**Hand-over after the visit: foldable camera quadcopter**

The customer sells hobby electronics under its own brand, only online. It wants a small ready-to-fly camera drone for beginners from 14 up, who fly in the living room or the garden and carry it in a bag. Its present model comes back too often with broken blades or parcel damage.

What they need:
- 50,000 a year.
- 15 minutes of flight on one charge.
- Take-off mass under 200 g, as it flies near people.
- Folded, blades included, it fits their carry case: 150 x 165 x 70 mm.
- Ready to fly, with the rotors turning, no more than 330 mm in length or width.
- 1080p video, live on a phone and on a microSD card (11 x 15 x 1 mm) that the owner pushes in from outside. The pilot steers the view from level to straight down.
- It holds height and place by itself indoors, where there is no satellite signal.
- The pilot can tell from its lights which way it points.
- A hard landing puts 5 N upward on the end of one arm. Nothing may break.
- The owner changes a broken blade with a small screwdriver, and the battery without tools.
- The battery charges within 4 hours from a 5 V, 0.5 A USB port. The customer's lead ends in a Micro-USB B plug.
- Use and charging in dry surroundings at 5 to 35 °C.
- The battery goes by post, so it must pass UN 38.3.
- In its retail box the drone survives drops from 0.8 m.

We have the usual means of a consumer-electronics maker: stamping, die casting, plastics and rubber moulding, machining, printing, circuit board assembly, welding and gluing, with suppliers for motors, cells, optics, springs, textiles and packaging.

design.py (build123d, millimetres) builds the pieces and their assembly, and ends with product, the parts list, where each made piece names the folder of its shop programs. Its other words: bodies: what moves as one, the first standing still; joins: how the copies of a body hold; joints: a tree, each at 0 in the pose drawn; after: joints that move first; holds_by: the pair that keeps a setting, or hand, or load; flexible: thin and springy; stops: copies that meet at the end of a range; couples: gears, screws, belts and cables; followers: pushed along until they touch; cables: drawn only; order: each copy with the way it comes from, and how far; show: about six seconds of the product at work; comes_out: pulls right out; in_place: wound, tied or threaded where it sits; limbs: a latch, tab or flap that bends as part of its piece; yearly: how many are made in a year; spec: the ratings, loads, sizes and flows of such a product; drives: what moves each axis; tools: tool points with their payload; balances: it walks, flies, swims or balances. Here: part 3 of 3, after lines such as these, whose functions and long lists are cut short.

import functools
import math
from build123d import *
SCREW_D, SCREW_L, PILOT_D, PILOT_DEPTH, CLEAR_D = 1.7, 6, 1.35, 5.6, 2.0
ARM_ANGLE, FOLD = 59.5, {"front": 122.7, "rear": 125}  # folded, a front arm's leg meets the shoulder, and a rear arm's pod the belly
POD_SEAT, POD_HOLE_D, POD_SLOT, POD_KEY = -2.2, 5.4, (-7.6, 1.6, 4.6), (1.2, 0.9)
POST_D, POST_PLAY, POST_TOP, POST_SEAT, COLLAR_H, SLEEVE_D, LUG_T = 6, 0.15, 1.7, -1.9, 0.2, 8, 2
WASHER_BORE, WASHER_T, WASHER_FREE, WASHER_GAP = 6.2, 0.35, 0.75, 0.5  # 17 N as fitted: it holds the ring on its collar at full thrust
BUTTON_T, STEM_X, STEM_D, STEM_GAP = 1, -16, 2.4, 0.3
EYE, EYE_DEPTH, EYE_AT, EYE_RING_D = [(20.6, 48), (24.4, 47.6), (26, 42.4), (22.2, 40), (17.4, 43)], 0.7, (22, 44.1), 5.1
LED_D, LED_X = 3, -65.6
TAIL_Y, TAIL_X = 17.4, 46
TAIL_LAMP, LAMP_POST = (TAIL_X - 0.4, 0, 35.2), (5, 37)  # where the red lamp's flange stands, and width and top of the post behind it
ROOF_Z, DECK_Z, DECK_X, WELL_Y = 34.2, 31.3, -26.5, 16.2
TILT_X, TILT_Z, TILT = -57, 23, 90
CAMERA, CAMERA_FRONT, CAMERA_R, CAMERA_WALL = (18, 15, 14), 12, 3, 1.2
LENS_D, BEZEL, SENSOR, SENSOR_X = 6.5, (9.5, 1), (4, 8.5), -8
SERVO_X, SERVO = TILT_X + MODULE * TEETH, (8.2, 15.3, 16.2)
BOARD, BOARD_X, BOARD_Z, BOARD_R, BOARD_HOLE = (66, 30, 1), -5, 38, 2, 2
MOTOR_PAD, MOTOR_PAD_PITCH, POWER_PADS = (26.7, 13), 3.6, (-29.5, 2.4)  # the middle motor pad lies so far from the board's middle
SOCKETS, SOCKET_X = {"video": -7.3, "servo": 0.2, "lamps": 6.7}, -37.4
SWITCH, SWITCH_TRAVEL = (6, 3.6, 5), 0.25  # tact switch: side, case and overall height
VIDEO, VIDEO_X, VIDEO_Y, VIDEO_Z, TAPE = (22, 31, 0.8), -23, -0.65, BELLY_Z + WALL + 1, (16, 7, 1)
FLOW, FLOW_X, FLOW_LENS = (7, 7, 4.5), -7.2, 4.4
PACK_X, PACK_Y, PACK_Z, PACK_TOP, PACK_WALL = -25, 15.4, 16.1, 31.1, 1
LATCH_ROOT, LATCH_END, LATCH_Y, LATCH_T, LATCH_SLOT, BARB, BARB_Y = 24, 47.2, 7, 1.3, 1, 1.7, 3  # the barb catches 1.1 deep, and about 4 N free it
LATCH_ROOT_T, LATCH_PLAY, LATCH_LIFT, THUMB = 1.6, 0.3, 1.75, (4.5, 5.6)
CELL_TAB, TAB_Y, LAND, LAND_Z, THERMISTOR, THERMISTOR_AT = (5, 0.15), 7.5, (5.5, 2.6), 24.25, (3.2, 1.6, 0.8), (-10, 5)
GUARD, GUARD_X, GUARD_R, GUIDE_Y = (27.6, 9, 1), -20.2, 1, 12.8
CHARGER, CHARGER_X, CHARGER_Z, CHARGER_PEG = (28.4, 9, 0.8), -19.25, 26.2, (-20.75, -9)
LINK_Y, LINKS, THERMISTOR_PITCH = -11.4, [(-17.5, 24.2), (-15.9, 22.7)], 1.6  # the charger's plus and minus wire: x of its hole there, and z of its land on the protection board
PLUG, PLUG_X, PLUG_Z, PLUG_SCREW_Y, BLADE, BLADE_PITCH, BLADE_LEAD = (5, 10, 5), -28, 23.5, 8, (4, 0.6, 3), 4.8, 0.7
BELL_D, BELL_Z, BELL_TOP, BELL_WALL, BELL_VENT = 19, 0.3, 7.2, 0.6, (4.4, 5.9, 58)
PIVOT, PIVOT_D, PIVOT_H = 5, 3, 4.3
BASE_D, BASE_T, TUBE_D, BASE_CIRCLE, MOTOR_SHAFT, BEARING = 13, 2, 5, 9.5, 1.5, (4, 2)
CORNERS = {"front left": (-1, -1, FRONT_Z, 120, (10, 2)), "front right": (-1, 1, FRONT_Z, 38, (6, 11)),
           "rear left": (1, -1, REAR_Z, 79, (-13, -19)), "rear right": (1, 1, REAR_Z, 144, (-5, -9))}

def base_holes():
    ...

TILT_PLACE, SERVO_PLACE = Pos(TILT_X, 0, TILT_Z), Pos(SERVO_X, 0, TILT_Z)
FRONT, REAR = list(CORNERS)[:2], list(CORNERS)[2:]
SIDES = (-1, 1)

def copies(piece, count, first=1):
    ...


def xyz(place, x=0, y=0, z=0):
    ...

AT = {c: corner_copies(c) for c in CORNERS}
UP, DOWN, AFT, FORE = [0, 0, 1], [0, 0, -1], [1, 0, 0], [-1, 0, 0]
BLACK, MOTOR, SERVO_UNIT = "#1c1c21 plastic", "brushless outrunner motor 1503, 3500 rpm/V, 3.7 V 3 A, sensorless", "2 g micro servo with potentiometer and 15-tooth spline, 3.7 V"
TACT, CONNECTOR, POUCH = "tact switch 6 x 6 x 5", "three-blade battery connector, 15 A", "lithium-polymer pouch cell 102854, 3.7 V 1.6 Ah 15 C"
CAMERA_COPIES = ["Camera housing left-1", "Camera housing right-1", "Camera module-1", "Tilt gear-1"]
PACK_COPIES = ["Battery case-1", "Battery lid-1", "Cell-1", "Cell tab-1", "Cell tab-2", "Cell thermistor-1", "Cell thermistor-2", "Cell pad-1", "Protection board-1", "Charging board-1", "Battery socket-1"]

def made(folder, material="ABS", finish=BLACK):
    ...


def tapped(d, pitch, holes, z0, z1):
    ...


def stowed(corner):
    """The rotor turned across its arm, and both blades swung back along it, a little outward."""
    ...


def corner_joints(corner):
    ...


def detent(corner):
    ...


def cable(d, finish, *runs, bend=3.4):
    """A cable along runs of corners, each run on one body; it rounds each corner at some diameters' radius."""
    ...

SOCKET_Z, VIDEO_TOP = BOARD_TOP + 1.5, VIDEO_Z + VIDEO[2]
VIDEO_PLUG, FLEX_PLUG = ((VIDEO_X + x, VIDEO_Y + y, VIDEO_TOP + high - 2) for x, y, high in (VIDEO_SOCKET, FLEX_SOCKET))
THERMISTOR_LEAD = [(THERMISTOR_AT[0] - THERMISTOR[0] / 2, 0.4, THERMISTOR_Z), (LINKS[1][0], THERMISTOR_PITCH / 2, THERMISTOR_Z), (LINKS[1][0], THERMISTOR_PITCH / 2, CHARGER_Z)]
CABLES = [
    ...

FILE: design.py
    *[cable(1.5, colour, ("body", [(POWER_PADS[0], s * POWER_PADS[1], PLUG_Z + PLUG[2] / 2), (POWER_PADS[0], s * POWER_PADS[1], BOARD_Z + 0.3)])) for s, colour in ((1, "red rubber"), (-1, "black rubber"))],
    cable(0.5, "white plastic", ("body", [(POWER_PADS[0], 0, PLUG_Z + PLUG[2] / 2), (POWER_PADS[0], 0, BOARD_Z + 0.3)])),
    *[cable(0.5, colour, ("battery", [(GUARD_X + GUARD[2], LINK_Y, z), (x, LINK_Y, z), (x, LINK_Y, CHARGER_Z + CHARGER[2])])) for (x, z), colour in zip(LINKS, ("red plastic", "black plastic"))],
    cable(0.5, "white plastic", ("battery", [(GUARD_X + GUARD[2], 0, LINKS[0][1]), (LINKS[0][0], 0, LINKS[0][1]), (LINKS[0][0], 0, CHARGER_Z + CHARGER[2])])),
    *[cable(0.3, "white plastic", ("battery", [(x, at * THERMISTOR_AT[1] + s * side, z) for x, side, z in THERMISTOR_LEAD])) for at in SIDES for s in SIDES],
    *[cable(0.6, colour, ("body", [(SERVO_X + 0.7 * k, -SERVO[1] / 2, TILT_Z), (SERVO_X + 0.7 * k, -10.8, TILT_Z), (SERVO_X - 2 + 0.7 * k, -11, ROOF_Z - 3), (SERVO_X - 2.4 + 0.7 * k, -9, SOCKET_Z - 2), (SERVO_X - 2.4 - 0.7 * k, SOCKETS["servo"] + k - 2.5, SOCKET_Z),
                                   (SERVO_X + 1, SOCKETS["servo"] + k, SOCKET_Z), (SOCKET_X + 1, SOCKETS["servo"] + k, SOCKET_Z)])) for k, colour in ((-1, "orange plastic"), (0, "red plastic"), (1, "brown plastic"))],
    *[cable(0.6, colour, ("body", [(VIDEO_PLUG[0], VIDEO_PLUG[1] + k, VIDEO_PLUG[2]), (VIDEO_PLUG[0], VIDEO_PLUG[1] - 0.6 + k / 2, VIDEO_TOP + 9 + 0.7 * k), (-38, -10.8, VIDEO_TOP + 9 + 0.7 * k),
                                   (-46.5 + 0.7 * k, -12.4, VIDEO_TOP + 9 + 0.7 * k), (-47.2 + 0.7 * k, -12.4, SOCKET_Z + 2.5),
                                   (-42, SOCKETS["video"] + k, SOCKET_Z), (SOCKET_X + 1, SOCKETS["video"] + k, SOCKET_Z)])) for k, colour in ((-1.5, "yellow plastic"), (-0.5, "white plastic"), (0.5, "black plastic"), (1.5, "red plastic"))],
    cable(0.3, "#c8862a plastic", ("camera", [(TILT_X + SENSOR_X + SENSOR[0], 0, TILT_Z + 1.1), (TILT_X + 7.5, 0, TILT_Z + 1.1)]),
          ("body", [(TILT_X + 8.4, 0, TILT_Z + 6), (TILT_X + 8.6, 0, ROOF_Z - 1), (SERVO_X + 8.6, 0, ROOF_Z - 1), (FLEX_PLUG[0], FLEX_PLUG[1], FLEX_PLUG[2] + 6), FLEX_PLUG])),
    cable(0.3, "#c8862a plastic", ("body", [(FLOW_X - FLOW[0] / 2, 0, VIDEO_TOP + 1.2), (VIDEO_X + 10.5, 0, VIDEO_TOP + 0.8)])),
    *[cable(0.5, colour, ("body", [(TAIL_LAMP[0] - 4, 0, TAIL_LAMP[2] + lead), (x, 0, TAIL_LAMP[2] + lead), (x, 0, BOARD_Z + 0.3)])) for lead, x, colour in ((1.25, 24, "black plastic"), (-1.25, 21.5, "red plastic"))],
    *[cable(0.5, colour, ("body", [(LED_X + 4, s * EYE_AT[0], EYE_AT[1] + lead), (LED_X + 6.3, s * EYE_AT[0], EYE_AT[1] + lead), (LED_X + 7.5, s * 15, EYE_AT[1] + lead), (-48, SOCKETS["lamps"] + s * 1.5, SOCKET_Z + 3 + lead),
                                   (SOCKET_X - 3.5, SOCKETS["lamps"] + lead / 2.5, SOCKET_Z), (SOCKET_X, SOCKETS["lamps"] + lead / 2.5, SOCKET_Z)])) for s in SIDES for lead, colour in ((1.25, "black plastic"), (-1.25, "red plastic"))],
]


def arm_steps(corner):
    at = AT[corner]
    return {"group": corner, "steps": [{"put": [at["arm"]]}, {"put": at["fixed"] + at["turning"], "from": UP, "travel": 10}, {"put": at["motor screws"], "from": DOWN, "travel": 12},
                                       {"put": [at["cover"]], "from": DOWN, "travel": 10}, {"put": at["cover screws"], "from": DOWN, "travel": 10}]}


def put(names, way=None, travel=20):
    return {"put": names if isinstance(names, list) else [names], **({"from": way, "travel": travel} if way else {})}


STOWED = {name: value for c in CORNERS for name, value in stowed(c).items()}
SPUN = lambda turns: {f"{c} rotor": 360 * turns for c in CORNERS}

product = {
    "name": "Folding camera quadcopter drone",
    "yearly": 50000,
    "pieces": {
        "Body": made("body"), "Top cover": made("top_cover"), "Belly": made("belly"), "Nose cap": made("nose"), "Light strip": made("light_strip", "PC", "#6f9be0 plastic"),
        "Arm A": made("arm_a"), "Arm B": made("arm_b"), "Front arm cover": made("front_arm_cover"), "Rear arm cover": made("rear_arm_cover"),
        "Propeller blade A": made("blade_a", "PA6", "#3c3c42 plastic"), "Propeller blade B": made("blade_b", "PA6", "#3c3c42 plastic"),
        "Camera housing left": made("camera_left"), "Camera housing right": made("camera_right"), "Tilt gear": made("gear", "acetal (POM)", "white plastic"),
        "Servo gear": made("servo_gear", "acetal (POM)", "white plastic"),
        "Battery case": made("battery_case"), "Battery lid": made("battery_lid"), "Cell pad": made("cell_pad", "foam", "dark grey foam"), "Foam tape": made("foam_tape", "foam", "dark grey foam"),
        "Barometer pad": made("barometer_pad", "foam", "dark grey foam"), "Main board": made("main_board", "FR4", "blue"), "Protection board": made("guard_board", "FR4", "green"),
        "Charging board": made("charge_board", "FR4", "green"),
        "Motor base": {"bought": MOTOR, "material": "aluminium", "finish": "black paint", "grams": 0.8, "threads": tapped(1.6, 0.35, base_holes(), POD_SEAT, POD_SEAT + BASE_T)},
        "Motor stator": {"bought": MOTOR, "material": "electrical steel M270-35A", "finish": "#2f6b45 paint", "grams": 1.5},
        "Motor winding": {"bought": MOTOR, "material": "copper", "finish": "copper", "grams": 1.1},
        "Motor bearing": {"bought": MOTOR, "material": "bearing steel 100Cr6", "finish": "steel", "grams": 0.1},
        "Motor bell": {"bought": MOTOR, "material": "steel", "finish": "nickel", "grams": 2.4, "threads": tapped(2, 0.4, [(PIVOT, 0), (-PIVOT, 0)], BELL_TOP + PIVOT_H, BELL_TOP - 0.2)},
        "Motor magnets": {"bought": MOTOR, "material": "steel", "finish": "nickel", "grams": 1.2},
        "Servo case": {"bought": SERVO_UNIT, "material": "ABS", "finish": "#2a3f8f plastic", "grams": 1.9}, "Servo output": {"bought": SERVO_UNIT, "material": "acetal (POM)", "finish": "white plastic", "grams": 0.1},
        "Camera module": {"bought": "1080p camera module 8.5 x 8.5 with lens and flex", "material": "PC", "finish": "black plastic", "grams": 1},
        "Video board": {"bought": "Wi-Fi video module with push-push microSD socket, 3.7 V 1 W", "material": "FR4", "finish": "green plastic", "grams": 3.5},
        "Flow sensor": {"bought": "optical-flow camera module 7 x 7 with flex", "material": "PC", "finish": "black plastic", "grams": 0.5},
        "Antenna": {"bought": "2.4 GHz wire antenna", "material": "copper", "finish": "white plastic", "grams": 0.1},
        "Strain relief": {"bought": "neutral-cure silicone adhesive", "material": "silicone rubber", "finish": "black rubber", "grams": 0.08},
        "Headlight": {"bought": "LED 3", "finish": "clear"}, "Tail lamp": {"bought": "LED 3", "finish": "red plastic"},
        "Power switch": {"bought": TACT, "material": "PA6", "finish": "black plastic", "grams": 0.2}, "Power switch plunger": {"bought": TACT, "material": "PA6", "finish": "black plastic", "grams": 0.05},
        "Cell": {"bought": POUCH, "material": "aluminium", "finish": "aluminium", "grams": 31}, "Cell tab": {"bought": POUCH, "material": "copper", "finish": "nickel", "grams": 0.05},
        "Cell thermistor": {"bought": "NTC thermistor 10k B3435 with leads", "material": "epoxy", "finish": "black plastic", "grams": 0.02},
        "Hinge wave washer": {"bought": f"wave washer {WASHER_BORE} x {SLEEVE_D} x {WASHER_T}, {WASHER_FREE} high", "material": "stainless spring steel 301", "finish": "steel", "flexible": True},
        "Battery plug": {"bought": CONNECTOR + ", plug", "material": "PA6", "finish": "black plastic", "grams": 0.8}, "Battery socket": {"bought": CONNECTOR + ", socket", "material": "PA6", "finish": "black plastic", "grams": 0.6},
        "Blade screw with nylon patch": {"bought": "ISO7045 M2x4", "finish": "blackened steel"}, "Motor screw with nylon patch": {"bought": "ISO7045 M1.6x3"},
        **{f"{use} screw": {"bought": f"TAPPING {SCREW_D}x{SCREW_L}"} for use in ("Arm", "Hinge", "Horn", "Cover", "Belly", "Board", "Plug", "Nose")},
    },
    "bodies": {
        "body": ["Body-1"],
        **{f"{c} arm": [at["arm"], at["cover"], *at["cover screws"], *at["fixed"], *at["motor screws"]] for c, at in AT.items()},
        **{f"{c} rotor": at["turning"] + at["blade screws"] for c, at in AT.items()},
        **{f"{c} blade {k + 1}": [at["blades"][k]] for c, at in AT.items() for k in (0, 1)},
        "camera": CAMERA_COPIES, "servo shaft": ["Servo output-1", "Servo gear-1", "Horn screw-1"], "battery": PACK_COPIES, "plunger": ["Power switch plunger-1"],
    },

    "joins": [
        ["Light strip-1", "Top cover-1", "glue"], *[[lamp, "Nose cap-1", "glue"] for lamp in copies("Headlight", 2)], ["Tail lamp-1", "Body-1", "glue"],
        # The camera's gear drives by its flat and the body's finger keeps it on; its light press only takes up play
        ["Camera housing left-1", "Camera housing right-1", "glue"], ["Camera module-1", "Camera housing right-1", "glue"], ["Tilt gear-1", "Camera housing right-1", "press"], ["Servo case-1", "Belly-1", "glue"],
        # Pads and tape are self-adhesive; the lid is welded ultrasonically, and its energy director isn't drawn
        ["Power switch-1", "Main board-1", "solder"], ["Barometer pad-1", "Top cover-1", "glue"], ["Antenna-1", "Main board-1", "solder"], *[[bead, "Main board-1", "glue"] for bead in copies("Strain relief", 4)],
        ["Foam tape-1", "Belly-1", "glue"], ["Video board-1", "Foam tape-1", "glue"], ["Flow sensor-1", "Belly-1", "glue"],
        ["Battery socket-1", "Protection board-1", "solder"], *[[tab, "Protection board-1", "solder"] for tab in copies("Cell tab", 2)], *[[thermistor, "Cell-1", "glue"] for thermistor in copies("Cell thermistor", 2)], ["Cell pad-1", "Cell-1", "glue"],
        ["Battery lid-1", "Battery case-1", "weld"],
    ],
    "joints": [
        *[joint for c in CORNERS for joint in corner_joints(c)],
        {"name": "camera tilt", "type": "hinge", "on": "body", "moves": "camera", "at": xyz(TILT_PLACE), "axis": [0, -1, 0], "range": [0, TILT]},
        {"name": "servo shaft", "type": "hinge", "on": "body", "moves": "servo shaft", "at": xyz(SERVO_PLACE), "axis": [0, -1, 0], "range": [-TILT, 0]},
        {"name": "battery", "type": "slide", "on": "body", "moves": "battery", "at": [TAIL_X, 0, PLUG_Z], "axis": AFT, "range": [0, 75], "comes_out": True, "after": {"battery latch": 5.4}, "holds_by": ["Battery case-1", "Body-1"]},
        {"name": "switch", "type": "slide", "on": "body", "moves": "plunger", "at": [STEM_X, 0, BOARD_Z + SWITCH[2]], "axis": DOWN, "range": [0, SWITCH_TRAVEL], "holds_by": ["Power switch-1", "Power switch plunger-1"]},
    ],
    "limbs": [
        *[detent(c) for c in CORNERS],
        {"name": "battery latch", "of": "Battery case-1", "box": [[LATCH_ROOT, -LATCH_Y - 0.3, PACK_Z - THUMB[1] - 1], [LATCH_END + 0.3, LATCH_Y + 0.3, PACK_Z + LATCH_ROOT_T + 0.2]], "at": [LATCH_ROOT, 0, PACK_Z + LATCH_T / 2], "axis": [0, -1, 0], "range": [0, 5.8]},
    ],
    "followers": [*[{"joint": f"{c} detent", "between": ["Body-1", AT[c]["arm"]], "toward": -1} for c in CORNERS]],
    "stops": [
        *[{"joint": f"{c} fold", "at": 0, "between": [AT[c]["arm"], "Body-1"]} for c in CORNERS],
        *[{"joint": f"{c} fold", "at": FOLD["front"], "between": [AT[c]["cover"], "Top cover-1"]} for c in FRONT],
        *[{"joint": f"{c} fold", "at": FOLD["rear"], "between": [AT[c]["arm"], "Belly-1"]} for c in REAR],
        {"joint": "battery", "at": 0, "between": ["Battery case-1", "Body-1"]}, {"joint": "battery latch", "at": 5.8, "between": ["battery latch", "Battery lid-1"]},
    ],
    "couples": [{"follows": "servo shaft", "drive": "camera tilt", "ratio": -1, "between": ["Servo gear-1", "Tilt gear-1"]}],
    "drives": [*[{"joint": f"{c} rotor", "by": [AT[c]["fixed"][1], AT[c]["turning"][0]], "rated": 0.006, "peak": 0.008, "speed": 62000} for c in CORNERS],
               {"joint": "camera tilt", "by": ["Servo case-1", "Servo output-1"], "rated": 0.005, "peak": 0.015, "speed": 300}],
    "tools": [{"on": "Camera module-1", "at": [TILT_X - CAMERA_FRONT, 0, TILT_Z], "payload_kg": 0}],
    "balances": True,  # it flies; at rest it leans back 4 degrees, on its front legs and rear pods
    "cables": CABLES,
    "order": [
        *[arm_steps(c) for c in CORNERS],
        {"group": "camera", "steps": [put("Camera housing right-1"), put("Camera module-1", [0, -1, 0], 10), put("Camera housing left-1", [0, -1, 0], 10), put("Tilt gear-1", [0, 1, 0], 5)]},
        {"group": "belly", "steps": [put("Belly-1"), put(["Foam tape-1", "Flow sensor-1"], UP, 30), put("Video board-1", UP, 30), put("@camera", UP, 25), put(["Servo case-1", "Servo output-1"], UP, 25),
                                     {"put": ["Servo gear-1"], "path": [[0, 2, 0], [0, 0, 25]]}, put("Horn screw-1", [0, 1, 0], 12)]},
        {"group": "nose", "steps": [put("Nose cap-1"), put(copies("Headlight", 2), AFT, 10)]},
        {"group": "board", "steps": [put("Main board-1"), put(["Power switch-1", "Power switch plunger-1"], UP, 10), put("Antenna-1", UP, 10)]},
        {"group": "cover", "steps": [put("Top cover-1"), put(["Light strip-1", "Barometer pad-1"], DOWN, 35)]},
        {"group": "guard", "steps": [put("Protection board-1"), put("Battery socket-1", FORE, 10), put(["Cell-1", *copies("Cell tab", 2)], AFT, 10)]},
        {"group": "pack", "steps": [put("Battery case-1"), put("@guard", UP), put(["Charging board-1", *copies("Cell thermistor", 2), "Cell pad-1"], UP, 10), put("Battery lid-1", UP, 10)]},
        # Leads aren't steps: each is threaded as its part goes in, and plugged or soldered before the beads and the cover; the cell's tabs are soldered flat and then bent
        put("Body-1"), put("Battery plug-1", DOWN), put(copies("Plug screw", 2), DOWN), put("@belly", DOWN, 30), put(copies("Belly screw", 3), DOWN),
        put("@nose", FORE, 15), put(copies("Nose screw", 2), AFT, 8), put("Tail lamp-1", UP, 10), put("@board", UP, 15), put(copies("Board screw", 4), UP, 12),
        *[put(f"@{c}", UP, 30) for c in REAR + FRONT], put(copies("Hinge wave washer", 4), UP, 30),
        {"put": copies("Strain relief", 4), "in_place": "poured"},
        put("@cover", UP, 35), put(copies("Hinge screw", 4) + copies("Cover screw", 4), DOWN, 40),
        put([blade for at in AT.values() for blade in at["blades"]], UP, 10), put([screw for at in AT.values() for screw in at["blade screws"]], UP, 10), put("@pack", AFT, 80),
    ],
    "show": [
        {"light": True, "seconds": 0.3},
        {"move": {**SPUN(4), "camera tilt": TILT}, "seconds": 1.6, "steady": True}, {"move": {**SPUN(8), "camera tilt": 0}, "seconds": 1.6, "steady": True},
        {"move": {name: value + 8 * 360 * name.endswith("rotor") for name, value in STOWED.items()}, "seconds": 0.8},
        {"move": {f"{c} fold": FOLD["rear"] for c in REAR}, "seconds": 0.9}, {"move": {f"{c} fold": FOLD["front"] for c in FRONT}, "seconds": 0.9},
    ],
    "spec": {"grams": 146, "volts": 3.7, "watts": 22, "run_hours": 0.25},
}
